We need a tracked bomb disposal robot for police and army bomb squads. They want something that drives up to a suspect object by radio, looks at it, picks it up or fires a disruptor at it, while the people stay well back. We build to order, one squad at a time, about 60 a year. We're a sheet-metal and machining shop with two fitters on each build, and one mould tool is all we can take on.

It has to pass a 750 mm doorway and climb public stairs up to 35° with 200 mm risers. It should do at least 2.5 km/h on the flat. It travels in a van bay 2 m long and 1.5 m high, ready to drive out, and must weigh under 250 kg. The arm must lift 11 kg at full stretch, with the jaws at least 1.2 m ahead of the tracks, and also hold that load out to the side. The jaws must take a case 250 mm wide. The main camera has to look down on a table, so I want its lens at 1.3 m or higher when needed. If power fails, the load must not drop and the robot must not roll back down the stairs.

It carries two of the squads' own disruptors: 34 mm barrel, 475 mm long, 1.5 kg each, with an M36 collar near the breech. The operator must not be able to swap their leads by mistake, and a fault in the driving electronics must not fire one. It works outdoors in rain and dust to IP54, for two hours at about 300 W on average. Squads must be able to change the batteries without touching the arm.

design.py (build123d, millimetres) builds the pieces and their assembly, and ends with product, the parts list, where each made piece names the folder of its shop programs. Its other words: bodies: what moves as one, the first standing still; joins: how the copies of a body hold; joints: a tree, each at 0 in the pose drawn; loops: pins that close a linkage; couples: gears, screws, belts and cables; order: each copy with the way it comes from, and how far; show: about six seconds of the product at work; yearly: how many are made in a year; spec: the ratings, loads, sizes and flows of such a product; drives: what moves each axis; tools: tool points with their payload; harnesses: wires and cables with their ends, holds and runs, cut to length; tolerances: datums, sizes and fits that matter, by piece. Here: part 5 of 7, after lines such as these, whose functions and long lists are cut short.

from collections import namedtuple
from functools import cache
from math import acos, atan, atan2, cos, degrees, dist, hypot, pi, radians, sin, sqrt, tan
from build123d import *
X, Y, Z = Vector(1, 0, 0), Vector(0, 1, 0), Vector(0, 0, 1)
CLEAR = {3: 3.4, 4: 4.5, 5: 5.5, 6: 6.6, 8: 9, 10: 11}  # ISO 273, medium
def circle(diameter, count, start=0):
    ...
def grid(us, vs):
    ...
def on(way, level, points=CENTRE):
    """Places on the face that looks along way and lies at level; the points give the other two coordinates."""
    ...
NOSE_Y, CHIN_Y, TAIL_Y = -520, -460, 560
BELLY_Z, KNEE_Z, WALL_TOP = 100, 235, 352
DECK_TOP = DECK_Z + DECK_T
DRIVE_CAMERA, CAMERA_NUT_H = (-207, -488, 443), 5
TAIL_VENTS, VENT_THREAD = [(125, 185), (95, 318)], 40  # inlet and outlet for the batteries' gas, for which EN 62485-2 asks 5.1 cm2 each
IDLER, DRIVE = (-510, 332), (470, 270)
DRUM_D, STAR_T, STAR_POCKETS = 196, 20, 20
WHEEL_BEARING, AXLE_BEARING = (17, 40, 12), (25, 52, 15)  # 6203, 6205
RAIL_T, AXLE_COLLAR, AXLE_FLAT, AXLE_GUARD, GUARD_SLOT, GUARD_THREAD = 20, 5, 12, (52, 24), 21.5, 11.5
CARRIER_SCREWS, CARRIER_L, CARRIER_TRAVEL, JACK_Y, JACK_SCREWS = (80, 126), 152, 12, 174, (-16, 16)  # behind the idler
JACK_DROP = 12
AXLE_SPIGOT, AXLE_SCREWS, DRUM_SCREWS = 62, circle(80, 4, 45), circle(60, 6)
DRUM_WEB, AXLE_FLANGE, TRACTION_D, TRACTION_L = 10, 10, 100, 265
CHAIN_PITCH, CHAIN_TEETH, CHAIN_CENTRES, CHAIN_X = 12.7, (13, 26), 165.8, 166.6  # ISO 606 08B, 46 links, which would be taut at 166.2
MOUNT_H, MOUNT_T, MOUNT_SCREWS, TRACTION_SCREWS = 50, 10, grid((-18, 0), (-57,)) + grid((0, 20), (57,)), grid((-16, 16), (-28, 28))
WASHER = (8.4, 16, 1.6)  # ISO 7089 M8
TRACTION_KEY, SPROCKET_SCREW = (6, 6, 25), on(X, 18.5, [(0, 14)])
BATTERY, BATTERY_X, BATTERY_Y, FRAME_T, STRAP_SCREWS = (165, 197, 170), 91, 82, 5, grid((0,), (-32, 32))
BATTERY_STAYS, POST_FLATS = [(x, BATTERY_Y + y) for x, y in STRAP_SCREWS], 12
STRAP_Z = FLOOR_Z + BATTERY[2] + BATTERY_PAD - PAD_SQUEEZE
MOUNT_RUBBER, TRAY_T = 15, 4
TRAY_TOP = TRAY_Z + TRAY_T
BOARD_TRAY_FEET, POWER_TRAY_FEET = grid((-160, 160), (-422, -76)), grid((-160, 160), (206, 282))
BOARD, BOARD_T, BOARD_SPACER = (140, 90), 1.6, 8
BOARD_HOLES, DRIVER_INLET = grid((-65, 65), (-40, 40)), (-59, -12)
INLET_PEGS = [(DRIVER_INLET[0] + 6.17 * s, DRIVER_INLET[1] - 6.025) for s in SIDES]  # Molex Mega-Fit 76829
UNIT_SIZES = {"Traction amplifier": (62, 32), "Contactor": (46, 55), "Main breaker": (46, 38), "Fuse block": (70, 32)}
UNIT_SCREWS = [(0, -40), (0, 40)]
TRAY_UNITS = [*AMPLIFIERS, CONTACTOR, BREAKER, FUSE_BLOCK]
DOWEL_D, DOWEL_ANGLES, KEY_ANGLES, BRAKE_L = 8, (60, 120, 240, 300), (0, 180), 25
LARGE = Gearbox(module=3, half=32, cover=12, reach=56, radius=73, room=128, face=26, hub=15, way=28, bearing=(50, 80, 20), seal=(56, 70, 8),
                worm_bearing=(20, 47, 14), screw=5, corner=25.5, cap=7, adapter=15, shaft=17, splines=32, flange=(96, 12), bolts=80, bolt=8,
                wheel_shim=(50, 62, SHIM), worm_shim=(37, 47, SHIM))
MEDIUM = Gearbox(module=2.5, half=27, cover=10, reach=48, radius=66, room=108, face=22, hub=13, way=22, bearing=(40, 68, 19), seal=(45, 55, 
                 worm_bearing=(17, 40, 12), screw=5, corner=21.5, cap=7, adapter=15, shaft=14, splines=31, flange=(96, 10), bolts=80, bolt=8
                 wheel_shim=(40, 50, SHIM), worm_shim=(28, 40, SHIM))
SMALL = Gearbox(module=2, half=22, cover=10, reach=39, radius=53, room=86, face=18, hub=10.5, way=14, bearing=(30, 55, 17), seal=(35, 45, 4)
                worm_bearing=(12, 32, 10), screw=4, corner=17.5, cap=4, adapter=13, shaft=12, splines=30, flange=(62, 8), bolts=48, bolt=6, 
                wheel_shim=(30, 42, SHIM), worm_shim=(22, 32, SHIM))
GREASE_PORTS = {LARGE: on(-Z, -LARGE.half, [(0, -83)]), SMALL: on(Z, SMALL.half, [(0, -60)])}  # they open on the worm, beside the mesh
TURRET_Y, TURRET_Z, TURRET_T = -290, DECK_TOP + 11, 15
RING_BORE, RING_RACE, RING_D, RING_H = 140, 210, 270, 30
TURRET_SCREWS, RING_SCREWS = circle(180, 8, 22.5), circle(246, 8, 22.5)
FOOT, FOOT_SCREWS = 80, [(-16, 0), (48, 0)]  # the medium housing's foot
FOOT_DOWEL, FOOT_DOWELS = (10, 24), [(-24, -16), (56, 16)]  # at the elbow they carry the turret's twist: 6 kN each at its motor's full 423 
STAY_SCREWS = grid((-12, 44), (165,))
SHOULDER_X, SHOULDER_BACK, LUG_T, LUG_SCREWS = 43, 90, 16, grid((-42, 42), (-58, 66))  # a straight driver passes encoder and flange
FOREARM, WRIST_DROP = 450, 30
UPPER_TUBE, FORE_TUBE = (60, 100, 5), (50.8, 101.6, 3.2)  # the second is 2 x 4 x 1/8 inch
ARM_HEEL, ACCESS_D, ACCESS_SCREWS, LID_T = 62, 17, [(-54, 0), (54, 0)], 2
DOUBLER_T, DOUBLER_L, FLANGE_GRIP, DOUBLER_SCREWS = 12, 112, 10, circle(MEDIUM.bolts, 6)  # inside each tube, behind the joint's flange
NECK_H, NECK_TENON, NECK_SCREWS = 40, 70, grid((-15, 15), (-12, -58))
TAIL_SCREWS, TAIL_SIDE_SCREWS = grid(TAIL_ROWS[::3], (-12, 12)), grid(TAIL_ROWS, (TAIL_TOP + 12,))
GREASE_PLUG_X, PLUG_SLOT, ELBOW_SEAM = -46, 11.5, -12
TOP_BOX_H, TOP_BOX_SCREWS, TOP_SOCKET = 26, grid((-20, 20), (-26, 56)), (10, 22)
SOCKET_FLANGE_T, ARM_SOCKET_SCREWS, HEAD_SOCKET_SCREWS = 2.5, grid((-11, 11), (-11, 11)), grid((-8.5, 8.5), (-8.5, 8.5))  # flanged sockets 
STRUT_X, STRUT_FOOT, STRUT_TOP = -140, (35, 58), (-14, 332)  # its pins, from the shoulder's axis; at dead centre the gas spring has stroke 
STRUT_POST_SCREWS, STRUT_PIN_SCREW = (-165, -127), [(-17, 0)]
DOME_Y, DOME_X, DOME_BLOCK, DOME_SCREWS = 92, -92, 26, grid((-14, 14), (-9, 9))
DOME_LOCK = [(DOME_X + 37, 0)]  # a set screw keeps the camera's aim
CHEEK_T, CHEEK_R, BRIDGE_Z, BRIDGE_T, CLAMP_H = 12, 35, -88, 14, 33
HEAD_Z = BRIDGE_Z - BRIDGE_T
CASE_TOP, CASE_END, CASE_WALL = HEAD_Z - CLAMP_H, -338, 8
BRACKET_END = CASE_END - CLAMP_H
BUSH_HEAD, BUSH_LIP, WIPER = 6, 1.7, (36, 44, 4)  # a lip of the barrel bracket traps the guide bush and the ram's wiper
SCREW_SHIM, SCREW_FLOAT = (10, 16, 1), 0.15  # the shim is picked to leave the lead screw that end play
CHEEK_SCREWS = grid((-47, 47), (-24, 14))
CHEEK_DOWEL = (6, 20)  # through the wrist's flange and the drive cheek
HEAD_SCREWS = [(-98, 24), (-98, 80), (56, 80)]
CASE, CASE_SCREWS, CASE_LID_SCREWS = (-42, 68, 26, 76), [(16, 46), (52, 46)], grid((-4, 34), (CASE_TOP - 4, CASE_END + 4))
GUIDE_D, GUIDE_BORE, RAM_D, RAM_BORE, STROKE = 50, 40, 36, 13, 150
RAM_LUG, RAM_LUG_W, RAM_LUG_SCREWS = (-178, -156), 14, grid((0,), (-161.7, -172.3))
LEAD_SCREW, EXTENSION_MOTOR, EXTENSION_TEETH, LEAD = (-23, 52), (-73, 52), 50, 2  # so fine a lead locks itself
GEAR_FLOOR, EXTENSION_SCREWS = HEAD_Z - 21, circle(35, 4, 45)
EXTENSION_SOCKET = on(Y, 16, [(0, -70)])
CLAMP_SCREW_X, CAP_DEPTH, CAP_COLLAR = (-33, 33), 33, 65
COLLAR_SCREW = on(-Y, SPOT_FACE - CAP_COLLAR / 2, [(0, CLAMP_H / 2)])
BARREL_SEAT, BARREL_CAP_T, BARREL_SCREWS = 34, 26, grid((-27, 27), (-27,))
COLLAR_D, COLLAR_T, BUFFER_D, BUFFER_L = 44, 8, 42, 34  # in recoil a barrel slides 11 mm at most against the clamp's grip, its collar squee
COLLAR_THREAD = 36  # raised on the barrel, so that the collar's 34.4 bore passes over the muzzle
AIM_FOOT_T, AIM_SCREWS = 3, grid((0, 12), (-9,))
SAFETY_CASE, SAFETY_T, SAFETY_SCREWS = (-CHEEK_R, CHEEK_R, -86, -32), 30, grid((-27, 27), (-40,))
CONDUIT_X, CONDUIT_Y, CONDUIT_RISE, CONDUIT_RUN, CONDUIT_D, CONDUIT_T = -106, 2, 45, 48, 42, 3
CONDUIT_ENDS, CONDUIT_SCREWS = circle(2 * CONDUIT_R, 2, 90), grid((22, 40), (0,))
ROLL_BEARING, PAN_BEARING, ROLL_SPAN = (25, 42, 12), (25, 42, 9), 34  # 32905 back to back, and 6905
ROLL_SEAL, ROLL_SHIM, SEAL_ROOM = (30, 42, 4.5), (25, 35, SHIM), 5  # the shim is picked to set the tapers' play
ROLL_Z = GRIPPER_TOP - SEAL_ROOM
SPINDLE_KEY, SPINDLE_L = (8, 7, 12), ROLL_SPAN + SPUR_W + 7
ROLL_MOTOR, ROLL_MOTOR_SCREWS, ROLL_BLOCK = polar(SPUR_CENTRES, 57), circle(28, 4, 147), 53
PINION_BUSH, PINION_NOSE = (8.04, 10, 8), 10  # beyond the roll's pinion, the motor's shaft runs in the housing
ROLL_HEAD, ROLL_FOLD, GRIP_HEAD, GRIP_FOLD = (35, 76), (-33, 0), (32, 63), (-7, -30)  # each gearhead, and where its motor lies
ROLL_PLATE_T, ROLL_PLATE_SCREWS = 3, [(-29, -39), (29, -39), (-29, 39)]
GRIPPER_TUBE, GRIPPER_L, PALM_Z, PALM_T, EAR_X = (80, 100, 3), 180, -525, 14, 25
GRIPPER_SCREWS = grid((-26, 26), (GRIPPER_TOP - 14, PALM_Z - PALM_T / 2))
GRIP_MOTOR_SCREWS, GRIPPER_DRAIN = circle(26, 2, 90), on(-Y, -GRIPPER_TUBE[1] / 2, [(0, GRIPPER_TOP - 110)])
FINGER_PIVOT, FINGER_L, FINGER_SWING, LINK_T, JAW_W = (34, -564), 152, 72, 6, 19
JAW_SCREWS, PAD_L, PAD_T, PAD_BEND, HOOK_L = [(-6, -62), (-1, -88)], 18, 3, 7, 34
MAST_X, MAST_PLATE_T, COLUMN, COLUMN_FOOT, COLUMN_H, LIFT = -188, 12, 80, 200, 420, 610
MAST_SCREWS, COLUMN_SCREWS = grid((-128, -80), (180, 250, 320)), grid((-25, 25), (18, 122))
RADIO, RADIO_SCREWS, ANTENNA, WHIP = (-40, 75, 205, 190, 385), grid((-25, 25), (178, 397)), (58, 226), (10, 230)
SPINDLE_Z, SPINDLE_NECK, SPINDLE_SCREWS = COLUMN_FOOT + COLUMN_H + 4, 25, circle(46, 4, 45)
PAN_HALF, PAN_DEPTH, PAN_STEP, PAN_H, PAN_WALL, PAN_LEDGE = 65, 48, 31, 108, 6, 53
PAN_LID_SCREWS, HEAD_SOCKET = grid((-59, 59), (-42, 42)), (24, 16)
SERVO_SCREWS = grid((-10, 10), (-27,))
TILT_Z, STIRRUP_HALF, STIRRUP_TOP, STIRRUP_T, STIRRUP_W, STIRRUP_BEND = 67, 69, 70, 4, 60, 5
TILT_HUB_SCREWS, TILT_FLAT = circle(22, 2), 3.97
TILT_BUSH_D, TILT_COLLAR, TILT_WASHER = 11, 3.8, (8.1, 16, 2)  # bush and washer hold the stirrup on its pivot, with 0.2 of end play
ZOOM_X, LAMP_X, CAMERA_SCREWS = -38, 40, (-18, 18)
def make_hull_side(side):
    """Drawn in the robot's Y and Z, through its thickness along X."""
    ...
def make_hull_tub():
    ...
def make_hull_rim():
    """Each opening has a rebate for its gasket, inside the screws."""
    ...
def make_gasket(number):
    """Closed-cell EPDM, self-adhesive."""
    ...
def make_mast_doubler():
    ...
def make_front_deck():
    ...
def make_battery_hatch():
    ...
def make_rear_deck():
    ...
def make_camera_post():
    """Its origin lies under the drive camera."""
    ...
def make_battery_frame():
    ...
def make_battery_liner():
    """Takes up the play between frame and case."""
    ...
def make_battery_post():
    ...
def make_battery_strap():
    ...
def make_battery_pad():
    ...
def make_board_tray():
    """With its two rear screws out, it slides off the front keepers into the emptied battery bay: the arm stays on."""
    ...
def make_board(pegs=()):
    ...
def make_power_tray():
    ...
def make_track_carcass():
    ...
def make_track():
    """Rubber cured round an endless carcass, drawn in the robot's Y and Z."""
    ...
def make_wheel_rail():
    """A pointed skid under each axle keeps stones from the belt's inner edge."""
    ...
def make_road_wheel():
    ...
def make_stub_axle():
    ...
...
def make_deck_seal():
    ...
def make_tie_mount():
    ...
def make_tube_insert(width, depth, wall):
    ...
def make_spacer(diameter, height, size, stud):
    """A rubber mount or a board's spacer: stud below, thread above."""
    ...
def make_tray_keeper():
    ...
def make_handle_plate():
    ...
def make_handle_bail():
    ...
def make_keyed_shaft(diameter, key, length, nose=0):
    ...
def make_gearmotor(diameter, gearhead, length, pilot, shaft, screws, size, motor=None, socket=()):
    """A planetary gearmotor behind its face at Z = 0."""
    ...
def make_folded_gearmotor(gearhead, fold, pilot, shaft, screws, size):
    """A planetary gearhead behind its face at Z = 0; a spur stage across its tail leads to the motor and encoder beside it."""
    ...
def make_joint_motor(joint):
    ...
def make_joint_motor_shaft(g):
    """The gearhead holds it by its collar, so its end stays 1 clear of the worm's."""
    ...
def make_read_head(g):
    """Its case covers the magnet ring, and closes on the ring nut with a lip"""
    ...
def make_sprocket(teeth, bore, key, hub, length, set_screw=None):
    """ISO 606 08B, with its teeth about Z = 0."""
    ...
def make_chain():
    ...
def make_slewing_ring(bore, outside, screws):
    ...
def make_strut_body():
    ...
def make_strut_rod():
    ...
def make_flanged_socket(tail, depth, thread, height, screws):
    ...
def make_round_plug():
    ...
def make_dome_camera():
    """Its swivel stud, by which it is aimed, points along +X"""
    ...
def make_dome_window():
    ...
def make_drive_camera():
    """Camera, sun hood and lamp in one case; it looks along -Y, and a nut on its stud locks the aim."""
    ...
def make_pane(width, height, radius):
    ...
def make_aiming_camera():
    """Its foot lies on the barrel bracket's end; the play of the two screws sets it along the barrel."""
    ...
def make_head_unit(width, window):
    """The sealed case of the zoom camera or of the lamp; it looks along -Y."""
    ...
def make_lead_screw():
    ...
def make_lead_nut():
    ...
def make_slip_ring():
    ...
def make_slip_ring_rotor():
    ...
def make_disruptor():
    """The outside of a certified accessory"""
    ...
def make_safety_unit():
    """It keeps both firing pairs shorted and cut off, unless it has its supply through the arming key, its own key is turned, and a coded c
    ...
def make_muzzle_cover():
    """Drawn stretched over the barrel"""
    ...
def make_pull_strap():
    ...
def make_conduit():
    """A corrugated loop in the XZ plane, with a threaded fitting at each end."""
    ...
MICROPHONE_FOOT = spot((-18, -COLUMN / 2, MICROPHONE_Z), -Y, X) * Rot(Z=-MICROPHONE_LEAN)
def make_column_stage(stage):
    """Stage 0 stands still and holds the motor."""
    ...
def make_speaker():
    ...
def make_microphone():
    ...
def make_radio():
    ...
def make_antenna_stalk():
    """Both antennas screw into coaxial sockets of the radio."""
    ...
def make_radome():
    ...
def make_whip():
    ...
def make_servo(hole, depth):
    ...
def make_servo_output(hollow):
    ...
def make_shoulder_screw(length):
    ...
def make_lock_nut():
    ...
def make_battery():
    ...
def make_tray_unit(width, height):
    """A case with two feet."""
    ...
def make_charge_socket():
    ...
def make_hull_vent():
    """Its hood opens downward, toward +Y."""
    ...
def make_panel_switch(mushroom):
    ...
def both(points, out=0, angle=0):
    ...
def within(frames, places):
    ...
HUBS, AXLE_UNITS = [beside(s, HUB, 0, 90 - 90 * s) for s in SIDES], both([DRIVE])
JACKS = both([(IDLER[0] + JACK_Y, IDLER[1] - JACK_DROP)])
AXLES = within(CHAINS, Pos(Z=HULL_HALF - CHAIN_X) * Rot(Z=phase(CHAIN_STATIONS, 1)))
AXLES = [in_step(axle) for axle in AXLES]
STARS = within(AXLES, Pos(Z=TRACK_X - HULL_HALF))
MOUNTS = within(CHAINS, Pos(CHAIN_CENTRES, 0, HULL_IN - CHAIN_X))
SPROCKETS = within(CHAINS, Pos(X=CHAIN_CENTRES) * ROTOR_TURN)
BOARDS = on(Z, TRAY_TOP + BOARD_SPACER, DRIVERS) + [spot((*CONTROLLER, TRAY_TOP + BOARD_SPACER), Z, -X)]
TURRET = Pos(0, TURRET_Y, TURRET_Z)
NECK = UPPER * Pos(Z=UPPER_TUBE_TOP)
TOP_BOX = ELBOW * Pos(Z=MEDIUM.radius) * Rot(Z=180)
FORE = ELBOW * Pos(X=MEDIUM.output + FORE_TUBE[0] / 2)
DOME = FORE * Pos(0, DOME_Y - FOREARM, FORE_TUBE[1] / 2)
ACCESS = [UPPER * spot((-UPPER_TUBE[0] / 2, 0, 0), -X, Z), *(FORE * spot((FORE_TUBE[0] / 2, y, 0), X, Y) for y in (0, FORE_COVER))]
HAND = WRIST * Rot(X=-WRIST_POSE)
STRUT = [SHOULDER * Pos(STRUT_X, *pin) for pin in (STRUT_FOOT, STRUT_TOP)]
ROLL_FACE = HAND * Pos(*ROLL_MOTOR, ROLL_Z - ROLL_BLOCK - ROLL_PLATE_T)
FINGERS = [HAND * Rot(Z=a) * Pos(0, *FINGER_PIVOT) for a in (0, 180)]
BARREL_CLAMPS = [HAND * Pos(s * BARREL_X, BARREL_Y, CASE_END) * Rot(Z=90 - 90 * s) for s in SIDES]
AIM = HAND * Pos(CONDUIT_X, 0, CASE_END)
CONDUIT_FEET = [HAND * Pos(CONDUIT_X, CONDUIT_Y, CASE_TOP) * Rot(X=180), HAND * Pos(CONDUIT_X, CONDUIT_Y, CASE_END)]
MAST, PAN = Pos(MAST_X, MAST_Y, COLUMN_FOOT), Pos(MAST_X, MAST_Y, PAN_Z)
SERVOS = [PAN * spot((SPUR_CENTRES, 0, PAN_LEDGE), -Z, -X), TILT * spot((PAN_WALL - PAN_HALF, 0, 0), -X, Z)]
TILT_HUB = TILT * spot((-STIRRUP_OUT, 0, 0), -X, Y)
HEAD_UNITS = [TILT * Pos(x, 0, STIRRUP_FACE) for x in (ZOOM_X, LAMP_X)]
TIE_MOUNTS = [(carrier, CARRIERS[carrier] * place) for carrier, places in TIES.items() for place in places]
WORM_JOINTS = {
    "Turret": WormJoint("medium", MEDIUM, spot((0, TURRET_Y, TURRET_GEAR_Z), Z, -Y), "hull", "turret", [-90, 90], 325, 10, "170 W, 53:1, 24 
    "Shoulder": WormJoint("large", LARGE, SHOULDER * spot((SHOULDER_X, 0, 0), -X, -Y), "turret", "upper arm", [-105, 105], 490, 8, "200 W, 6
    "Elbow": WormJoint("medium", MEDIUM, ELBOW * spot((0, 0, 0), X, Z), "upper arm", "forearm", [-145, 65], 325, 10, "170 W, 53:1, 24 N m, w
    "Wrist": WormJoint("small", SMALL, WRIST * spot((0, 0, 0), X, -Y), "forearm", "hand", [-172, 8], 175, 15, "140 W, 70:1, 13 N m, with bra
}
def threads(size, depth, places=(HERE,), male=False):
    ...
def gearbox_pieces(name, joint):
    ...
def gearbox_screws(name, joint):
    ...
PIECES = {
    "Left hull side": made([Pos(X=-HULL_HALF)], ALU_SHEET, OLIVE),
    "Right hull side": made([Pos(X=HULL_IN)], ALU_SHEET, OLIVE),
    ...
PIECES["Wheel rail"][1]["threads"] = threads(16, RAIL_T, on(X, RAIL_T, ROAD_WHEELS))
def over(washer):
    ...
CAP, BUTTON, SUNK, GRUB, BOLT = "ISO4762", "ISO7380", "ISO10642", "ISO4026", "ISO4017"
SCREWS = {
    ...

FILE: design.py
    "Carrier screw": (CAP, 10, 30, both([(IDLER[0] + y, IDLER[1] - JACK_DROP) for y in CARRIER_SCREWS], RAIL_T)),
    "Jack block screw": (CAP, 6, 20, within(JACKS, on(Z, RAIL_T - 9, grid((0,), JACK_SCREWS)))),
    "Jack screw": (BOLT, 8, 50, within(JACKS, on(X, CARRIER_L + 50 - JACK_Y, [(0, RAIL_T / 2)]))),  # threaded up to its head
    "Axle housing screw": (CAP, 8, 20, within(AXLE_UNITS, on(Z, 10, AXLE_SCREWS))),
    "Axle end screw": (CAP, 8, 20, within(AXLES, on(-Z, AXLE_END - 4))),
    "Drum screw": (CAP, 8, 50, within(STARS, on(Z, STAR_T / 2 + DRUM_WEB, DRUM_SCREWS))),
    "Sprocket set screw": (GRUB, 6, 6, within(SPROCKETS, SPROCKET_SCREW)),
    "Traction screw": (SUNK, 6, 20, within(MOUNTS, on(Z, MOUNT_T - MOUNT_H, TRACTION_SCREWS))),
    "Motor mount screw": (CAP, 8, 40, over("Motor mount washer")),
    "Battery post screw": (BUTTON, 6, 20, on(-Z, BELLY_Z, BATTERY_STAYS)),
    "Battery strap screw": (CAP, 6, 16, on(Z, STRAP_Z + FRAME_T, BATTERY_STAYS)),
    "Tray screw": (BUTTON, 5, 10, on(Z, TRAY_TOP, BOARD_TRAY_FEET[1::2] + POWER_TRAY_FEET)),
    "Board screw": (CAP, 3, 6, within(BOARDS, on(Z, BOARD_T, BOARD_HOLES))),
    "Switchgear screw, thread lock": (CAP, 4, 8, within(on(Z, TRAY_TOP, TRAY_UNITS), on(Z, 3, UNIT_SCREWS))),
    "Slewing ring screw": (SUNK, 8, 25, within(Pos(Y=TURRET_Y), on(Z, DECK_TOP, RING_SCREWS))),
    "Stay screw": (SUNK, 8, 25, within(Pos(Y=TURRET_Y), on(Z, DECK_TOP, STAY_SCREWS))),
    "Turret foot screw": (CAP, 10, 30, within(WORM_JOINTS["Turret"].place, on(-X, -FOOT - 14, FOOT_SCREWS))),
    "Turret hub screw": (CAP, 8, 25, within(TURRET, on(Z, -19, circle(MEDIUM.bolts, 6)))),
    "Turret plate screw": (CAP, 8, 45, within(TURRET, on(Z, TURRET_T - 8.5, TURRET_SCREWS))),
    "Strut post screw": (SUNK, 10, 35, within(TURRET, on(-Z, 0, grid(STRUT_POST_SCREWS, (SHOULDER_BACK + STRUT_FOOT[0],))))),
    "Strut pin screw": (GRUB, 5, 10, within(STRUT[0], on(-Y, -15, STRUT_PIN_SCREW))),
    "Shoulder foot screw": (CAP, 10, 30, within(TURRET * Pos(SHOULDER_X, SHOULDER_BACK), on(Z, TURRET_T + LUG_T, [(-x, y) for y, x in LUG_SCREWS]))),
    **{f"{name} grease screw": (BUTTON, 6, 6, within(WORM_JOINTS[name].place, GREASE_PORTS[WORM_JOINTS[name].gearbox])) for name in ("Shoulder", "Wrist")},
    "Upper arm screw, thread lock": (CAP, 8, 20, within(PIECES["Upper arm doubler"][0], on(Z, FLANGE_GRIP - UPPER_TUBE[2], DOUBLER_SCREWS))),
    "Access screw": (BUTTON, 3, 6, within(ACCESS, on(Z, LID_T, ACCESS_SCREWS))),
    "Neck screw, thread lock": (BUTTON, 8, 20, within([NECK, NECK * Rot(Z=180)], on(X, UPPER_TUBE[0] / 2, NECK_SCREWS))),
    "Elbow foot screw": (CAP, 10, 30, within(WORM_JOINTS["Elbow"].place, on(-X, -FOOT - 14, FOOT_SCREWS))),
    "Connector box screw": (CAP, 4, 20, within(TOP_BOX, on(Z, TOP_BOX_H - 13, TOP_BOX_SCREWS))),
    "Arm socket screw": (BUTTON, 3, 6, within(PIECES["Arm socket"][0], on(Z, SOCKET_FLANGE_T, ARM_SOCKET_SCREWS))),
    "Head socket screw": (BUTTON, 3, 8, within(PIECES["Head socket"][0], on(Z, SOCKET_FLANGE_T, HEAD_SOCKET_SCREWS))),
    "Forearm screw, thread lock": (CAP, 8, 20, within(PIECES["Forearm doubler"][0], on(Z, FLANGE_GRIP - FORE_TUBE[2], DOUBLER_SCREWS))),
    "Wrist tail screw, thread lock": (CAP, 6, 16, within(FORE, on(-Z, -FORE_TUBE[1] / 2, [(x, -FOREARM - y) for y, x in TAIL_SCREWS]))),
    "Wrist side screw, thread lock": (BUTTON, 8, 16, within(FORE, FORE_SIDE_SCREWS)),
    "Dome bracket screw": (CAP, 3, 20, within(DOME, on(Z, DOME_BLOCK - 9.5, DOME_SCREWS))),
    "Dome set screw": (GRUB, 4, 10, within(DOME, on(-Y, -15, DOME_LOCK))),
    "Cheek screw": (CAP, 6, 16, within(HAND, on(X, SMALL.output + CHEEK_T - 3.5, SMALL.flange_screws))),
    "Safety unit screw": (CAP, 4, 30, within(PIECES["Accessory safety unit"][0], on(X, SAFETY_T - 9, SAFETY_SCREWS))),
    "Front bridge screw": (CAP, 6, 25, within(HAND, on(-Z, HEAD_Z, CHEEK_SCREWS[::2]))),
    "Rear bridge screw": (CAP, 6, 40, within(HAND, on(-Z, CASE_TOP + 21, CHEEK_SCREWS[1::2]))),
    "Gear case screw": (CAP, 6, 20, within(HAND, on(Z, BRIDGE_Z - 6, HEAD_SCREWS))),
    "Case screw": (CAP, 6, 20, within(HAND, on(Z, HEAD_Z - 20.5, CASE_SCREWS) + on(-Z, BRACKET_END + 20.5, CASE_SCREWS))),
    "Tube clamp screw": (CAP, 6, 25, within(HAND, on(-Y, -13, grid(CLAMP_SCREW_X, (HEAD_Z - CLAMP_H / 2, CASE_END - CLAMP_H / 2))))),
    "Tube set screw": (GRUB, 8, 12, within(HAND, on(-Y, -GUIDE_D / 2 - 12, [(0, HEAD_Z - 9)]))),
    "Collar screw": (BUTTON, 6, 6, within(HAND * Pos(Z=CASE_END), COLLAR_SCREW)),
    "Ram lug screw": (CAP, 5, 50, within(HAND, on(Y, 58, RAM_LUG_SCREWS))),
    "Case lid screw": (BUTTON, 4, 10, within(HAND, on(Y, CASE[3] + LID_T, CASE_LID_SCREWS))),
    "Extension motor screw": (CAP, 4, 12, within(HAND * Pos(*EXTENSION_MOTOR), on(Z, GEAR_FLOOR - 6, EXTENSION_SCREWS))),
    "Barrel clamp screw": (CAP, 6, 25, within(BARREL_CLAMPS, on(X, BARREL_CAP_T - 12, BARREL_SCREWS))),
    "Aiming camera screw": (CAP, 4, 10, within(AIM, on(-X, -AIM_FOOT_T, AIM_SCREWS))),
    "Conduit screw": (CAP, 5, 12, within(CONDUIT_FEET, on(Z, CONDUIT_T, CONDUIT_SCREWS))),
    "Roll motor screw": (SUNK, 3, 8, within(ROLL_FACE, on(Z, ROLL_PLATE_T, ROLL_MOTOR_SCREWS))),
    "Roll plate screw": (BUTTON, 4, 10, within(HAND, on(-Z, ROLL_Z - ROLL_BLOCK - ROLL_PLATE_T, ROLL_PLATE_SCREWS))),
    "Gripper case screw": (BUTTON, 6, 12, within([HAND, HAND * Rot(Z=180)], on(X, GRIPPER_TUBE[0] / 2, GRIPPER_SCREWS))),
    "Gripper drain screw": (BUTTON, 5, 6, within(HAND, GRIPPER_DRAIN)),
    "Gripper motor screw": (CAP, 4, 16, within(HAND, on(-Z, PALM_Z - PALM_T + 6, GRIP_MOTOR_SCREWS))),
    "Link screw": (BUTTON, 5, 14, within(FINGERS, on(X, JAW_W / 2 + LINK_T, JAW_SCREWS) + on(-X, -JAW_W / 2 - LINK_T, JAW_SCREWS))),
    "Column screw": (SUNK, 8, 20, within(MAST, on(-Y, -COLUMN / 2 - MAST_PLATE_T, COLUMN_SCREWS))),
    "Mast screw": (CAP, 6, 25, on(Y, TAIL_Y + MAST_PLATE_T, MAST_SCREWS)),
    "Radio screw": (BUTTON, 6, 12, within(MAST, on(Y, COLUMN / 2 + 4, RADIO_SCREWS))),
    "Microphone screw": (CAP, 6, 16, within(MAST * MICROPHONE_FOOT, on(Z, 8, [(0, 0), (0, 30)]))),
    "Spindle screw": (CAP, 5, 16, within(PAN, on(Z, 7 - SPINDLE_NECK, SPINDLE_SCREWS))),
    "Pan motor screw": (CAP, 4, 40, within(SERVOS[0], on(-Z, -34, SERVO_SCREWS))),
    "Tilt motor screw": (BUTTON, 4, 12, within(SERVOS[1], on(Z, PAN_WALL, SERVO_SCREWS))),
    "Pan lid screw": (BUTTON, 4, 10, within(PAN, on(Z, PAN_H + LID_T, PAN_LID_SCREWS))),
    "Tilt hub screw": (BUTTON, 4, 10, within(TILT_HUB, on(Z, 5, TILT_HUB_SCREWS))),
    "Camera screw": (BUTTON, 4, 10, within(HEAD_UNITS, on(-Z, -STIRRUP_T, grid((0,), CAMERA_SCREWS)))),
}
for joint_name, worm_joint in WORM_JOINTS.items():
    PIECES |= gearbox_pieces(joint_name, worm_joint)
    SCREWS |= gearbox_screws(joint_name, worm_joint)
    if worm_joint.gearbox is MEDIUM:
        PIECES[f"{joint_name} housing"][1]["threads"] = threads(12, 13, on(Y, MEDIUM.radius, [(GREASE_PLUG_X, 0)]))
PIECES |= {name: (places, {"bought": f"{standard} M{size}x{length}", "finish": "stainless steel"}) for name, (standard, size, length, places) in SCREWS.items()}
# The screws of the joints' flanges are zinc-plated steel. At shoulder, elbow and wrist four dowels carry the peak torque, with 100 MPa on the tubes' walls.
for name in ("Turret hub screw", "Upper arm screw, thread lock", "Forearm screw, thread lock", "Cheek screw"):
    PIECES[name][1]["finish"] = "zinc steel"


def copies(name, piece):
    return [place * piece for place in PIECES[name][0]]


def screws(name):
    return copies(name, make_screw(*SCREWS[name][:3]))


if __name__ == "__main__":
    assembly = Compound(children=[
        *copies("Left hull side", make_hull_side(-1)),  # Left hull side
        *copies("Right hull side", make_hull_side(1)),  # Right hull side

        *copies("Hull tub", make_hull_tub()),  # Hull tub
        *copies("Hull rim", make_hull_rim()),  # Hull rim
        *copies("Mast doubler", make_mast_doubler()),  # Mast doubler
        *copies("Front gasket", make_gasket(0)),  # Front gasket
        *copies("Hatch gasket", make_gasket(1)),  # Hatch gasket
        *copies("Rear gasket", make_gasket(2)),  # Rear gasket
        *copies("Front deck", make_front_deck()),  # Front deck
        *copies("Battery hatch", make_battery_hatch()),  # Battery hatch
        *copies("Rear deck", make_rear_deck()),  # Rear deck
        *copies("Handle plate", make_handle_plate()),  # Handle plate
        *copies("Handle bail", make_handle_bail()),  # Handle bail
        *copies("Handle grip", make_ring(8, 13, 100)),  # Handle grip
        *copies("Camera post", make_camera_post()),  # Camera post
        *copies("Drive camera nut", make_panel_nut(10, 16, CAMERA_NUT_H)),  # Drive camera nut
        *copies("Drive camera", make_drive_camera()),  # Drive camera
        *copies("Drive camera window", make_pane(26, 32, 3)),  # Drive camera window
        *copies("Cable gland", make_gland()),  # Cable gland
        *copies("Deck socket", make_deck_socket()),  # Deck socket
        *copies("Stop button", make_panel_switch(True)),  # Stop button
        *copies("Key switch", make_panel_switch(False)),  # Key switch
        *copies("Charge socket", make_charge_socket()),  # Charge socket
        *copies("Arming key switch", make_panel_switch(False)),  # Arming key switch
        *copies("Hull vent", make_hull_vent()),  # Hull vent
        *copies("Vent nut", make_panel_nut(VENT_THREAD, 46)),  # Vent nut
        *copies("Switch nut", make_panel_nut(22, 27)),  # Switch nut
        *copies("Track", make_track()),  # Track
        *copies("Track carcass", make_track_carcass()),  # Track carcass
        *copies("Wheel rail", make_wheel_rail()),  # Wheel rail
        *copies("Road wheel", make_road_wheel()),  # Road wheel
        *copies("Stub axle", make_stub_axle()),  # Stub axle
        *copies("Axle guard", make_axle_guard()),  # Axle guard
        *copies("Wheel bearing inner ring", make_inner_ring(*WHEEL_BEARING)),  # Wheel bearing inner ring
        *copies("Wheel bearing outer ring", make_outer_ring(*WHEEL_BEARING)),  # Wheel bearing outer ring
        *copies("Wheel circlip", make_circlip(16.2, 21, 1)),  # Wheel circlip
        *copies("Wheel cap", make_ring(0, WHEEL_BEARING[1], 7)),  # Wheel cap
        *copies("Track hub", make_track_hub()),  # Track hub
        *copies("Hub cap", make_hub_cap()),  # Hub cap
        *copies("Track beam", make_track_beam()),  # Track beam
        *copies("Beam post", make_beam_post()),  # Beam post
        *copies("Idler carrier", make_idler_carrier()),  # Idler carrier
        *copies("Jack block", make_jack_block()),  # Jack block
        *copies("Jack nut", make_panel_nut(8, 13)),  # Jack nut
        *copies("Axle housing", make_axle_housing()),  # Axle housing
        *copies("Axle bearing inner ring", make_inner_ring(*AXLE_BEARING)),  # Axle bearing inner ring
        *copies("Axle bearing outer ring", make_outer_ring(*AXLE_BEARING)),  # Axle bearing outer ring
        *copies("Axle spacer", make_ring(25.1, 32, 9)),  # Axle spacer
        *copies("Chain wheel spacer", make_ring(25.3, 33, 2)),  # Chain wheel spacer
        *copies("Axle lip seal", make_ring(32, 52, 5)),  # Axle lip seal
        *copies("Drive axle", make_drive_axle()),  # Drive axle
        *copies("Axle key", make_key(*AXLE_KEY)),  # Axle key
        *copies("Axle washer", make_ring(9, 34, 3)),  # Axle washer
        *copies("Drive drum", make_drive_drum()),  # Drive drum
        *copies("Drive star", make_drive_star()),  # Drive star
        *copies("Chain wheel", make_sprocket(CHAIN_TEETH[1], AXLE_BEARING[0], AXLE_KEY, 70, 30)),  # Chain wheel
        *copies("Motor sprocket", make_sprocket(CHAIN_TEETH[0], 20, TRACTION_KEY, 37, 28, SPROCKET_SCREW)),  # Motor sprocket
        *copies("Chain", make_chain()),  # Chain
        *copies("Motor mount", make_motor_mount()),  # Motor mount
        *copies("Motor mount washer", make_ring(*WASHER)),  # Motor mount washer
        *copies("Traction gearmotor", make_gearmotor(90, 80, TRACTION_L, 40, 20, TRACTION_SCREWS, 6, TRACTION_D)),  # Traction gearmotor
        *copies("Traction shaft", make_keyed_shaft(20, TRACTION_KEY, 45)),  # Traction shaft
        *copies("Battery frame", make_battery_frame()),  # Battery frame
        *copies("Battery", make_battery()),  # Battery
        *copies("Battery post", make_battery_post()),  # Battery post
        *copies("Battery strap", make_battery_strap()),  # Battery strap
        *copies("Battery pad", make_battery_pad()),  # Battery pad
        *copies("Battery liner", make_battery_liner()),  # Battery liner
        *copies("Rubber mount", make_spacer(15, MOUNT_RUBBER, 5, 5)),  # Rubber mount
        *copies("Board tray", make_board_tray()),  # Board tray
        *copies("Tray keeper", make_tray_keeper()),  # Tray keeper
        *copies("Power tray", make_power_tray()),  # Power tray
        *copies("Board spacer", make_spacer(5.5, BOARD_SPACER, 3, 4)),  # Board spacer
        *copies("Joint driver board", make_board(INLET_PEGS)),  # Joint driver board
        *copies("Controller board", make_board()),  # Controller board
        *copies("Accessory safety unit", make_safety_unit()),  # Accessory safety unit
        *copies("Traction amplifier", make_tray_unit(*UNIT_SIZES["Traction amplifier"])),  # Traction amplifier
        *copies("Contactor", make_tray_unit(*UNIT_SIZES["Contactor"])),  # Contactor
        *copies("Main breaker", make_tray_unit(*UNIT_SIZES["Main breaker"])),  # Main breaker
        *copies("Fuse block", make_tray_unit(*UNIT_SIZES["Fuse block"])),  # Fuse block
        *copies("Slewing bearing outer ring", make_slewing_ring(RING_RACE + 0.1, RING_D, RING_SCREWS)),  # Slewing bearing outer ring
        *copies("Slewing bearing inner ring", make_slewing_ring(RING_BORE, RING_RACE, TURRET_SCREWS)),  # Slewing bearing inner ring
        *copies("Deck seal", make_deck_seal()),  # Deck seal
        *copies("Turret hub", make_turret_hub()),  # Turret hub
        *copies("Turret plate", make_turret_plate()),  # Turret plate
        *copies("Turret grommet", make_turret_grommet()),  # Turret grommet
        *copies("Turret stay", make_turret_stay()),  # Turret stay
        *copies("Strut post", make_strut_post()),  # Strut post
        *copies("Strut pin", make_ring(0, 10, 50)),  # Strut pin
        *copies("Strut stud", make_strut_stud()),  # Strut stud
        *copies("Strut circlip", make_circlip(9.6, 15, 1)),  # Strut circlip
        *copies("Gas strut cylinder", make_strut_body()),  # Gas strut cylinder
        *copies("Gas strut rod", make_strut_rod()),  # Gas strut rod
        *copies("Upper arm", make_upper_arm()),  # Upper arm
        *copies("Upper arm dowel", make_ring(0, DOWEL_D, 16)),  # Upper arm dowel
        *copies("Upper arm doubler", make_doubler(UPPER_TUBE)),  # Upper arm doubler
        *copies("Upper arm plug", make_tube_insert(*UPPER_TUBE)),  # Upper arm plug
        *copies("Access cover", make_access_cover()),  # Access cover
        *copies("Elbow neck", make_elbow_neck()),  # Elbow neck
        *copies("Grease plug", make_grease_plug()),  # Grease plug
        *copies("Connector box", make_connector_box()),  # Connector box
        *copies("Elbow guard", make_elbow_guard()),  # Elbow guard
        *copies("Arm socket", make_flanged_socket(20, 8, 23, 16, ARM_SOCKET_SCREWS)),  # Arm socket
        *copies("Arm plug", make_round_plug()),  # Arm plug
        *copies("Forearm", make_forearm()),  # Forearm
        *copies("Forearm dowel", make_ring(0, DOWEL_D, 12)),  # Forearm dowel
        *copies("Forearm doubler", make_doubler(FORE_TUBE, channel=True)),  # Forearm doubler
        *copies("Elbow dowel", make_ring(0, *FOOT_DOWEL)),  # Elbow dowel
        *copies("Forearm plug", make_tube_insert(*FORE_TUBE)),  # Forearm plug
        *copies("Upper arm grommet", make_grommet(UPPER_TUBE[2])),  # Upper arm grommet
        *copies("Forearm grommet", make_grommet(FORE_TUBE[2])),  # Forearm grommet
        *copies("Hand grommet", make_grommet(4, 5)),  # Hand grommet
        *copies("Tie mount", make_tie_mount()),  # Tie mount
        *copies("Dome bracket", make_dome_bracket()),  # Dome bracket
        *copies("Arm camera", make_dome_camera()),  # Arm camera
        *copies("Arm camera window", make_dome_window()),  # Arm camera window
        *copies("Drive cheek", make_drive_cheek()),  # Drive cheek
        *copies("Cheek dowel", make_ring(0, *CHEEK_DOWEL)),  # Cheek dowel
        *copies("Idle cheek", make_idle_cheek()),  # Idle cheek
        *copies("Wrist bridge", make_wrist_bridge()),  # Wrist bridge
        *copies("Extension head", make_extension_head()),  # Extension head
        *copies("Upper clamp", make_upper_clamp()),  # Upper clamp
        *copies("Lower clamp", make_lower_clamp()),  # Lower clamp
        *copies("Guide tube", make_guide_tube()),  # Guide tube
        *copies("Guide bush", make_guide_bush()),  # Guide bush
        *copies("Guide ring", make_guide_ring()),  # Guide ring
        *copies("Extension ram", make_extension_ram()),  # Extension ram
        *copies("Ram lug", make_ram_lug()),  # Ram lug
        *copies("Screw case", make_screw_case()),  # Screw case
        *copies("Screw case lid", make_screw_case_lid()),  # Screw case lid
        *copies("Lead screw", make_lead_screw()),  # Lead screw
        *copies("Lead screw key", make_key(*EXTENSION_GEAR.key)),  # Lead screw key
        *copies("Lead nut", make_lead_nut()),  # Lead nut
        *copies("Lead screw bush", make_flanged_bush()),  # Lead screw bush
        *copies("Lead screw shim", make_ring(*SCREW_SHIM)),  # Lead screw shim
        *copies("Ram wiper", make_ring(*WIPER)),  # Ram wiper
        *copies("Slot gasket", make_slot_gasket()),  # Slot gasket
        *copies("Case vent", make_membrane_vent()),  # Case vent
        *copies("Extension gear", make_spur_gear(EXTENSION_GEAR)),  # Extension gear
        *copies("Extension gearmotor", make_gearmotor(42, 40, 115, 22, 10, EXTENSION_SCREWS, 4, socket=EXTENSION_SOCKET)),  # Extension gearmotor
        *copies("Extension gearmotor shaft", make_keyed_shaft(10, EXTENSION_GEAR.key, 29)),  # Extension gearmotor shaft
        *copies("Barrel bracket", make_barrel_bracket()),  # Barrel bracket
        *copies("Barrel clamp", make_barrel_clamp()),  # Barrel clamp
        *copies("Disruptor barrel", make_disruptor()),  # Disruptor barrel
        *copies("Recoil collar", make_ring(COLLAR_THREAD, COLLAR_D, COLLAR_T)),  # Recoil collar
        *copies("Recoil buffer", make_ring(COLLAR_THREAD, BUFFER_D, BUFFER_L)),  # Recoil buffer
        *copies("Muzzle cover", make_muzzle_cover()),  # Muzzle cover
        *copies("Pull strap", make_pull_strap()),  # Pull strap
        *copies("Aiming camera", make_aiming_camera()),  # Aiming camera
        *copies("Conduit bracket", make_conduit_bracket()),  # Conduit bracket
        *copies("Conduit", make_conduit()),  # Conduit
        *copies("Conduit nut", make_panel_nut(32, 36)),  # Conduit nut
        *copies("Roll bearing inner ring", make_inner_ring(*ROLL_BEARING)),  # Roll bearing inner ring
        *copies("Roll bearing outer ring", make_outer_ring(*ROLL_BEARING)),  # Roll bearing outer ring
        *copies("Roll lip seal", make_ring(*ROLL_SEAL)),  # Roll lip seal
        *copies("Roll shim", make_ring(*ROLL_SHIM)),  # Roll shim
        *copies("Spindle bearing inner ring", make_inner_ring(*PAN_BEARING)),  # Spindle bearing inner ring
        *copies("Spindle bearing outer ring", make_outer_ring(*PAN_BEARING)),  # Spindle bearing outer ring
        *copies("Spindle key", make_square_key(*SPINDLE_KEY)),  # Spindle key
        *copies("Spindle gear", make_spur_gear(RING_GEAR)),  # Spindle gear
        *copies("Spindle circlip", make_circlip(23.9, 31, 1.2)),  # Spindle circlip
        *copies("Pinion", make_spur_gear(PINION)),  # Pinion
        *copies("Slip ring stator", make_slip_ring()),  # Slip ring stator
        *copies("Slip ring rotor", make_slip_ring_rotor()),  # Slip ring rotor
        *copies("Roll housing", make_roll_housing()),  # Roll housing
        *copies("Pinion bush", make_ring(*PINION_BUSH)),  # Pinion bush
        *copies("Roll plate", make_roll_plate()),  # Roll plate
        *copies("Roll gearmotor", make_folded_gearmotor(ROLL_HEAD, ROLL_FOLD, 20, 8, ROLL_MOTOR_SCREWS, 3)),  # Roll gearmotor
        *copies("Roll gearmotor shaft", make_keyed_shaft(8, PINION.key, 20, PINION_NOSE)),  # Roll gearmotor shaft
        *copies("Gripper case", make_gripper_case()),  # Gripper case
        *copies("Gripper palm", make_gripper_palm()),  # Gripper palm
        *copies("Gripper gearmotor", make_folded_gearmotor(GRIP_HEAD, GRIP_FOLD, 16, 10, GRIP_MOTOR_SCREWS, 4)),  # Gripper gearmotor
        *copies("Gripper spindle", make_ring(0, 10, 83)),  # Gripper spindle
        *copies("Crosshead", make_crosshead()),  # Crosshead
        *copies("Finger link", make_finger_link()),  # Finger link
        *copies("Jaw", make_jaw()),  # Jaw
        *copies("Jaw pad", make_jaw_pad()),  # Jaw pad
        *copies("Finger pin", make_shoulder_screw(50)),  # Finger pin
        *copies("Finger nut", make_lock_nut()),  # Finger nut
        *copies("Crank pin", make_ring(0, 6, 30)),  # Crank pin
        *copies("Mast plate", make_mast_plate()),  # Mast plate
        *copies("Mast column", make_column_stage(0)),  # Mast column
        *copies("Mast middle stage", make_column_stage(1)),  # Mast middle stage
        *copies("Mast top stage", make_column_stage(2)),  # Mast top stage
        *copies("Speaker", make_speaker()),  # Speaker
        *copies("Microphone arm", make_microphone_arm()),  # Microphone arm
        *copies("Microphone", make_microphone()),  # Microphone
        *copies("Radio box", make_radio()),  # Radio box
        *copies("Antenna stalk", make_antenna_stalk()),  # Antenna stalk
        *copies("Antenna radome", make_radome()),  # Antenna radome
        *copies("Whip antenna", make_whip()),  # Whip antenna
        *copies("Pan spindle", make_pan_spindle()),  # Pan spindle
        *copies("Pan housing", make_pan_housing()),  # Pan housing
        *copies("Pan lid", make_pan_lid()),  # Pan lid
        *copies("Pan gearmotor", make_servo(CLEAR[4], 34)),  # Pan gearmotor
        *copies("Pan gearmotor shaft", make_servo_output(False)),  # Pan gearmotor shaft
        *copies("Tilt gearmotor", make_servo(4, 9)),  # Tilt gearmotor
        *copies("Tilt gearmotor shaft", make_servo_output(True)),  # Tilt gearmotor shaft
        *copies("Head socket", make_flanged_socket(16, 9, 12, 10, HEAD_SOCKET_SCREWS)),  # Head socket
        *copies("Camera stirrup", make_camera_stirrup()),  # Camera stirrup
        *copies("Tilt hub", make_tilt_hub()),  # Tilt hub
        *copies("Tilt bush", make_tilt_bush()),  # Tilt bush
        *copies("Tilt washer", make_ring(*TILT_WASHER)),  # Tilt washer
        *copies("Tilt pivot", make_shoulder_screw(10)),  # Tilt pivot
        *copies("Zoom camera", make_head_unit(78, 50)),  # Zoom camera
        *copies("Zoom camera window", make_ring(0, 50, 3)),  # Zoom camera window
        *copies("Head lamp", make_head_unit(74, 50)),  # Head lamp
        *copies("Head lamp window", make_ring(0, 50, 3)),  # Head lamp window
        *copies("Turret housing", make_medium_housing()),  # Turret housing
        *copies("Turret gear cover", make_gearbox_cover(MEDIUM)),  # Turret gear cover
        *copies("Turret output shaft", make_output_shaft(MEDIUM)),  # Turret output shaft
        *copies("Turret ring nut", make_ring_nut(MEDIUM)),  # Turret ring nut
        *copies("Turret worm wheel", make_worm_wheel(MEDIUM)),  # Turret worm wheel
        *copies("Turret worm", make_worm(MEDIUM)),  # Turret worm
        *copies("Turret coupling", make_coupling(MEDIUM)),  # Turret coupling
        *copies("Turret worm cap", make_worm_cap(MEDIUM)),  # Turret worm cap
        *copies("Turret motor adapter", make_motor_adapter(MEDIUM)),  # Turret motor adapter
        *copies("Turret key", make_square_key(*MEDIUM.key)),  # Turret key
        *copies("Turret wheel shim", make_ring(*MEDIUM.wheel_shim)),  # Turret wheel shim
        *copies("Turret worm shim", make_ring(*MEDIUM.worm_shim)),  # Turret worm shim
        *copies("Turret lip seal", make_ring(*MEDIUM.seal)),  # Turret lip seal
        *copies("Turret encoder ring", make_ring(MEDIUM.seal[0] + 0.1, MEDIUM.seal[0] + 16, 5)),  # Turret encoder ring
        *copies("Turret encoder head", make_read_head(MEDIUM)),  # Turret encoder head
        *copies("Turret gearmotor", make_joint_motor(WORM_JOINTS["Turret"])),  # Turret gearmotor
        *copies("Turret gearmotor shaft", make_joint_motor_shaft(MEDIUM)),  # Turret gearmotor shaft
        *copies("Turret bearing inner ring", make_inner_ring(*MEDIUM.bearing)),  # Turret bearing inner ring
        *copies("Turret bearing outer ring", make_outer_ring(*MEDIUM.bearing)),  # Turret bearing outer ring
        *copies("Turret worm bearing inner ring", make_inner_ring(*MEDIUM.worm_bearing)),  # Turret worm bearing inner ring
        *copies("Turret worm bearing outer ring", make_outer_ring(*MEDIUM.worm_bearing)),  # Turret worm bearing outer ring
        *copies("Shoulder housing", make_large_housing()),  # Shoulder housing
        *copies("Shoulder gear cover", make_gearbox_cover(LARGE)),  # Shoulder gear cover
        *copies("Shoulder output shaft", make_output_shaft(LARGE)),  # Shoulder output shaft
        *copies("Shoulder ring nut", make_ring_nut(LARGE)),  # Shoulder ring nut
        *copies("Shoulder worm wheel", make_worm_wheel(LARGE)),  # Shoulder worm wheel
        *copies("Shoulder worm", make_worm(LARGE)),  # Shoulder worm
        *copies("Shoulder coupling", make_coupling(LARGE)),  # Shoulder coupling
        *copies("Shoulder worm cap", make_worm_cap(LARGE)),  # Shoulder worm cap
        *copies("Shoulder motor adapter", make_motor_adapter(LARGE)),  # Shoulder motor adapter
        *copies("Shoulder key", make_square_key(*LARGE.key)),  # Shoulder key
        *copies("Shoulder wheel shim", make_ring(*LARGE.wheel_shim)),  # Shoulder wheel shim
        *copies("Shoulder worm shim", make_ring(*LARGE.worm_shim)),  # Shoulder worm shim
        *copies("Shoulder lip seal", make_ring(*LARGE.seal)),  # Shoulder lip seal
        *copies("Shoulder encoder ring", make_ring(LARGE.seal[0] + 0.1, LARGE.seal[0] + 16, 5)),  # Shoulder encoder ring
        *copies("Shoulder encoder head", make_read_head(LARGE)),  # Shoulder encoder head
        *copies("Shoulder gearmotor", make_joint_motor(WORM_JOINTS["Shoulder"])),  # Shoulder gearmotor
        *copies("Shoulder gearmotor shaft", make_joint_motor_shaft(LARGE)),  # Shoulder gearmotor shaft
        *copies("Shoulder bearing inner ring", make_inner_ring(*LARGE.bearing)),  # Shoulder bearing inner ring
        *copies("Shoulder bearing outer ring", make_outer_ring(*LARGE.bearing)),  # Shoulder bearing outer ring
        *copies("Shoulder worm bearing inner ring", make_inner_ring(*LARGE.worm_bearing)),  # Shoulder worm bearing inner ring
        *copies("Shoulder worm bearing outer ring", make_outer_ring(*LARGE.worm_bearing)),  # Shoulder worm bearing outer ring
        *copies("Elbow housing", make_medium_housing()),  # Elbow housing
        *copies("Elbow gear cover", make_gearbox_cover(MEDIUM)),  # Elbow gear cover
        *copies("Elbow output shaft", make_output_shaft(MEDIUM)),  # Elbow output shaft
        *copies("Elbow ring nut", make_ring_nut(MEDIUM)),  # Elbow ring nut
        *copies("Elbow worm wheel", make_worm_wheel(MEDIUM)),  # Elbow worm wheel
        *copies("Elbow worm", make_worm(MEDIUM)),  # Elbow worm
        *copies("Elbow coupling", make_coupling(MEDIUM)),  # Elbow coupling
        *copies("Elbow worm cap", make_worm_cap(MEDIUM)),  # Elbow worm cap
        *copies("Elbow motor adapter", make_motor_adapter(MEDIUM)),  # Elbow motor adapter
        *copies("Elbow key", make_square_key(*MEDIUM.key)),  # Elbow key
        *copies("Elbow wheel shim", make_ring(*MEDIUM.wheel_shim)),  # Elbow wheel shim
        *copies("Elbow worm shim", make_ring(*MEDIUM.worm_shim)),  # Elbow worm shim
        *copies("Elbow lip seal", make_ring(*MEDIUM.seal)),  # Elbow lip seal
        *copies("Elbow encoder ring", make_ring(MEDIUM.seal[0] + 0.1, MEDIUM.seal[0] + 16, 5)),  # Elbow encoder ring
        *copies("Elbow encoder head", make_read_head(MEDIUM)),  # Elbow encoder head
        *copies("Elbow gearmotor", make_joint_motor(WORM_JOINTS["Elbow"])),  # Elbow gearmotor
        *copies("Elbow gearmotor shaft", make_joint_motor_shaft(MEDIUM)),  # Elbow gearmotor shaft
        *copies("Elbow bearing inner ring", make_inner_ring(*MEDIUM.bearing)),  # Elbow bearing inner ring
        *copies("Elbow bearing outer ring", make_outer_ring(*MEDIUM.bearing)),  # Elbow bearing outer ring
        *copies("Elbow worm bearing inner ring", make_inner_ring(*MEDIUM.worm_bearing)),  # Elbow worm bearing inner ring
        *copies("Elbow worm bearing outer ring", make_outer_ring(*MEDIUM.worm_bearing)),  # Elbow worm bearing outer ring
        *copies("Wrist housing", make_small_housing()),  # Wrist housing
        *copies("Wrist gear cover", make_gearbox_cover(SMALL)),  # Wrist gear cover
        *copies("Wrist output shaft", make_output_shaft(SMALL)),  # Wrist output shaft
        *copies("Wrist ring nut", make_ring_nut(SMALL)),  # Wrist ring nut
        *copies("Wrist worm wheel", make_worm_wheel(SMALL)),  # Wrist worm wheel
        *copies("Wrist worm", make_worm(SMALL)),  # Wrist worm
        *copies("Wrist coupling", make_coupling(SMALL)),  # Wrist coupling
        *copies("Wrist worm cap", make_worm_cap(SMALL)),  # Wrist worm cap
        *copies("Wrist motor adapter", make_motor_adapter(SMALL)),  # Wrist motor adapter
        *copies("Wrist key", make_square_key(*SMALL.key)),  # Wrist key
        *copies("Wrist wheel shim", make_ring(*SMALL.wheel_shim)),  # Wrist wheel shim
        *copies("Wrist worm shim", make_ring(*SMALL.worm_shim)),  # Wrist worm shim
        *copies("Wrist lip seal", make_ring(*SMALL.seal)),  # Wrist lip seal
        *copies("Wrist encoder ring", make_ring(SMALL.seal[0] + 0.1, SMALL.seal[0] + 16, 5)),  # Wrist encoder ring
        *copies("Wrist encoder head", make_read_head(SMALL)),  # Wrist encoder head
        *copies("Wrist gearmotor", make_joint_motor(WORM_JOINTS["Wrist"])),  # Wrist gearmotor
        *copies("Wrist gearmotor shaft", make_joint_motor_shaft(SMALL)),  # Wrist gearmotor shaft
        *copies("Wrist bearing inner ring", make_inner_ring(*SMALL.bearing)),  # Wrist bearing inner ring
        *copies("Wrist bearing outer ring", make_outer_ring(*SMALL.bearing)),  # Wrist bearing outer ring
        *copies("Wrist worm bearing inner ring", make_inner_ring(*SMALL.worm_bearing)),  # Wrist worm bearing inner ring
        *copies("Wrist worm bearing outer ring", make_outer_ring(*SMALL.worm_bearing)),  # Wrist worm bearing outer ring
        *screws("Deck screw"),  # Deck screw
        *screws("Hatch screw"),  # Hatch screw
        *screws("Rear deck screw"),  # Rear deck screw
        *screws("Handle screw"),  # Handle screw
        *screws("Camera post screw"),  # Camera post screw
        *screws("Rail screw"),  # Rail screw
        *screws("Hub screw"),  # Hub screw
        *screws("Beam screw"),  # Beam screw
        *screws("Beam post screw"),  # Beam post screw
        *screws("Hub cap screw"),  # Hub cap screw
        *screws("Carrier screw"),  # Carrier screw
        *screws("Jack block screw"),  # Jack block screw
        *screws("Jack screw"),  # Jack screw
        *screws("Axle housing screw"),  # Axle housing screw
        *screws("Axle end screw"),  # Axle end screw
        *screws("Drum screw"),  # Drum screw
        *screws("Sprocket set screw"),  # Sprocket set screw
        *screws("Traction screw"),  # Traction screw
        *screws("Motor mount screw"),  # Motor mount screw
        *screws("Battery post screw"),  # Battery post screw
        *screws("Battery strap screw"),  # Battery strap screw
        *screws("Tray screw"),  # Tray screw
        *screws("Board screw"),  # Board screw
        *screws("Safety unit screw"),  # Safety unit screw
        *screws("Switchgear screw, thread lock"),  # Switchgear screw, thread lock
        *screws("Slewing ring screw"),  # Slewing ring screw
        *screws("Stay screw"),  # Stay screw
        *screws("Turret foot screw"),  # Turret foot screw
        *screws("Turret hub screw"),  # Turret hub screw
        *screws("Turret plate screw"),  # Turret plate screw
        *screws("Strut post screw"),  # Strut post screw
        *screws("Strut pin screw"),  # Strut pin screw
        *screws("Shoulder foot screw"),  # Shoulder foot screw
        *screws("Upper arm screw, thread lock"),  # Upper arm screw, thread lock
        *screws("Access screw"),  # Access screw
        *screws("Neck screw, thread lock"),  # Neck screw, thread lock
        *screws("Elbow foot screw"),  # Elbow foot screw
        *screws("Connector box screw"),  # Connector box screw
        *screws("Arm socket screw"),  # Arm socket screw
        *screws("Head socket screw"),  # Head socket screw
        *screws("Forearm screw, thread lock"),  # Forearm screw, thread lock
        *screws("Wrist tail screw, thread lock"),  # Wrist tail screw, thread lock
        *screws("Wrist side screw, thread lock"),  # Wrist side screw, thread lock
        *screws("Dome bracket screw"),  # Dome bracket screw
        *screws("Dome set screw"),  # Dome set screw
        *screws("Cheek screw"),  # Cheek screw
        *screws("Front bridge screw"),  # Front bridge screw
        *screws("Rear bridge screw"),  # Rear bridge screw
        *screws("Gear case screw"),  # Gear case screw
        *screws("Case screw"),  # Case screw
        *screws("Tube clamp screw"),  # Tube clamp screw
        *screws("Tube set screw"),  # Tube set screw
        *screws("Collar screw"),  # Collar screw
        *screws("Ram lug screw"),  # Ram lug screw
        *screws("Case lid screw"),  # Case lid screw
        *screws("Extension motor screw"),  # Extension motor screw
        *screws("Barrel clamp screw"),  # Barrel clamp screw
        *screws("Aiming camera screw"),  # Aiming camera screw
        *screws("Conduit screw"),  # Conduit screw
        *screws("Roll motor screw"),  # Roll motor screw
        *screws("Roll plate screw"),  # Roll plate screw
        *screws("Gripper case screw"),  # Gripper case screw
        *screws("Gripper drain screw"),  # Gripper drain screw
        *screws("Gripper motor screw"),  # Gripper motor screw
        *screws("Link screw"),  # Link screw
        *screws("Column screw"),  # Column screw
        *screws("Mast screw"),  # Mast screw
        *screws("Radio screw"),  # Radio screw
        *screws("Microphone screw"),  # Microphone screw
        *screws("Spindle screw"),  # Spindle screw
        *screws("Pan motor screw"),  # Pan motor screw
        *screws("Tilt motor screw"),  # Tilt motor screw
        *screws("Pan lid screw"),  # Pan lid screw
        *screws("Tilt hub screw"),  # Tilt hub screw
        *screws("Camera screw"),  # Camera screw
        *screws("Turret cover screw"),  # Turret cover screw
        *screws("Turret cap screw"),  # Turret cap screw
        *screws("Turret motor screw"),  # Turret motor screw
        *screws("Turret head screw"),  # Turret head screw
        *screws("Shoulder cover screw"),  # Shoulder cover screw
        *screws("Shoulder cap screw"),  # Shoulder cap screw
        *screws("Shoulder motor screw"),  # Shoulder motor screw
        *screws("Shoulder head screw"),  # Shoulder head screw
        *screws("Shoulder grease screw"),  # Shoulder grease screw
        *screws("Elbow cover screw"),  # Elbow cover screw
        *screws("Elbow cap screw"),  # Elbow cap screw
        *screws("Elbow motor screw"),  # Elbow motor screw
        *screws("Elbow head screw"),  # Elbow head screw
        *screws("Wrist cover screw"),  # Wrist cover screw
        *screws("Wrist cap screw"),  # Wrist cap screw
        *screws("Wrist motor screw"),  # Wrist motor screw
        *screws("Wrist head screw"),  # Wrist head screw
        *screws("Wrist grease screw"),  # Wrist grease screw
    ])


# ---- What moves, what holds, and in which order it goes together
def each(*names):
    return [f"{name}-{k + 1}" for name in names for k in range(len(PIECES[name][0]))]


def share(part, parts, *names):
    """Those copies that belong to one of several like sub-assemblies."""
    return [copy for name in names for k, copy in enumerate(each(name)) if k * parts // len(each(name)) == part]


def place_of(copy):
    name, _, number = copy.rpartition("-")
    return PIECES[name][0][int(number) - 1]


def point(frame, *at):
    return list((frame * Pos(*at or (0, 0, 0))).position)


def way(frame, direction=Z):
    return list((frame * Pos(direction)).position - frame.position)


def rings(name, *numbers):
    return [f"{name} {ring} ring-{n}" for n in numbers for ring in ("inner", "outer")]


def mounts(*carriers):
    return [f"Tie mount-{k + 1}" for k, (carrier, _) in enumerate(TIE_MOUNTS) if carrier in carriers]
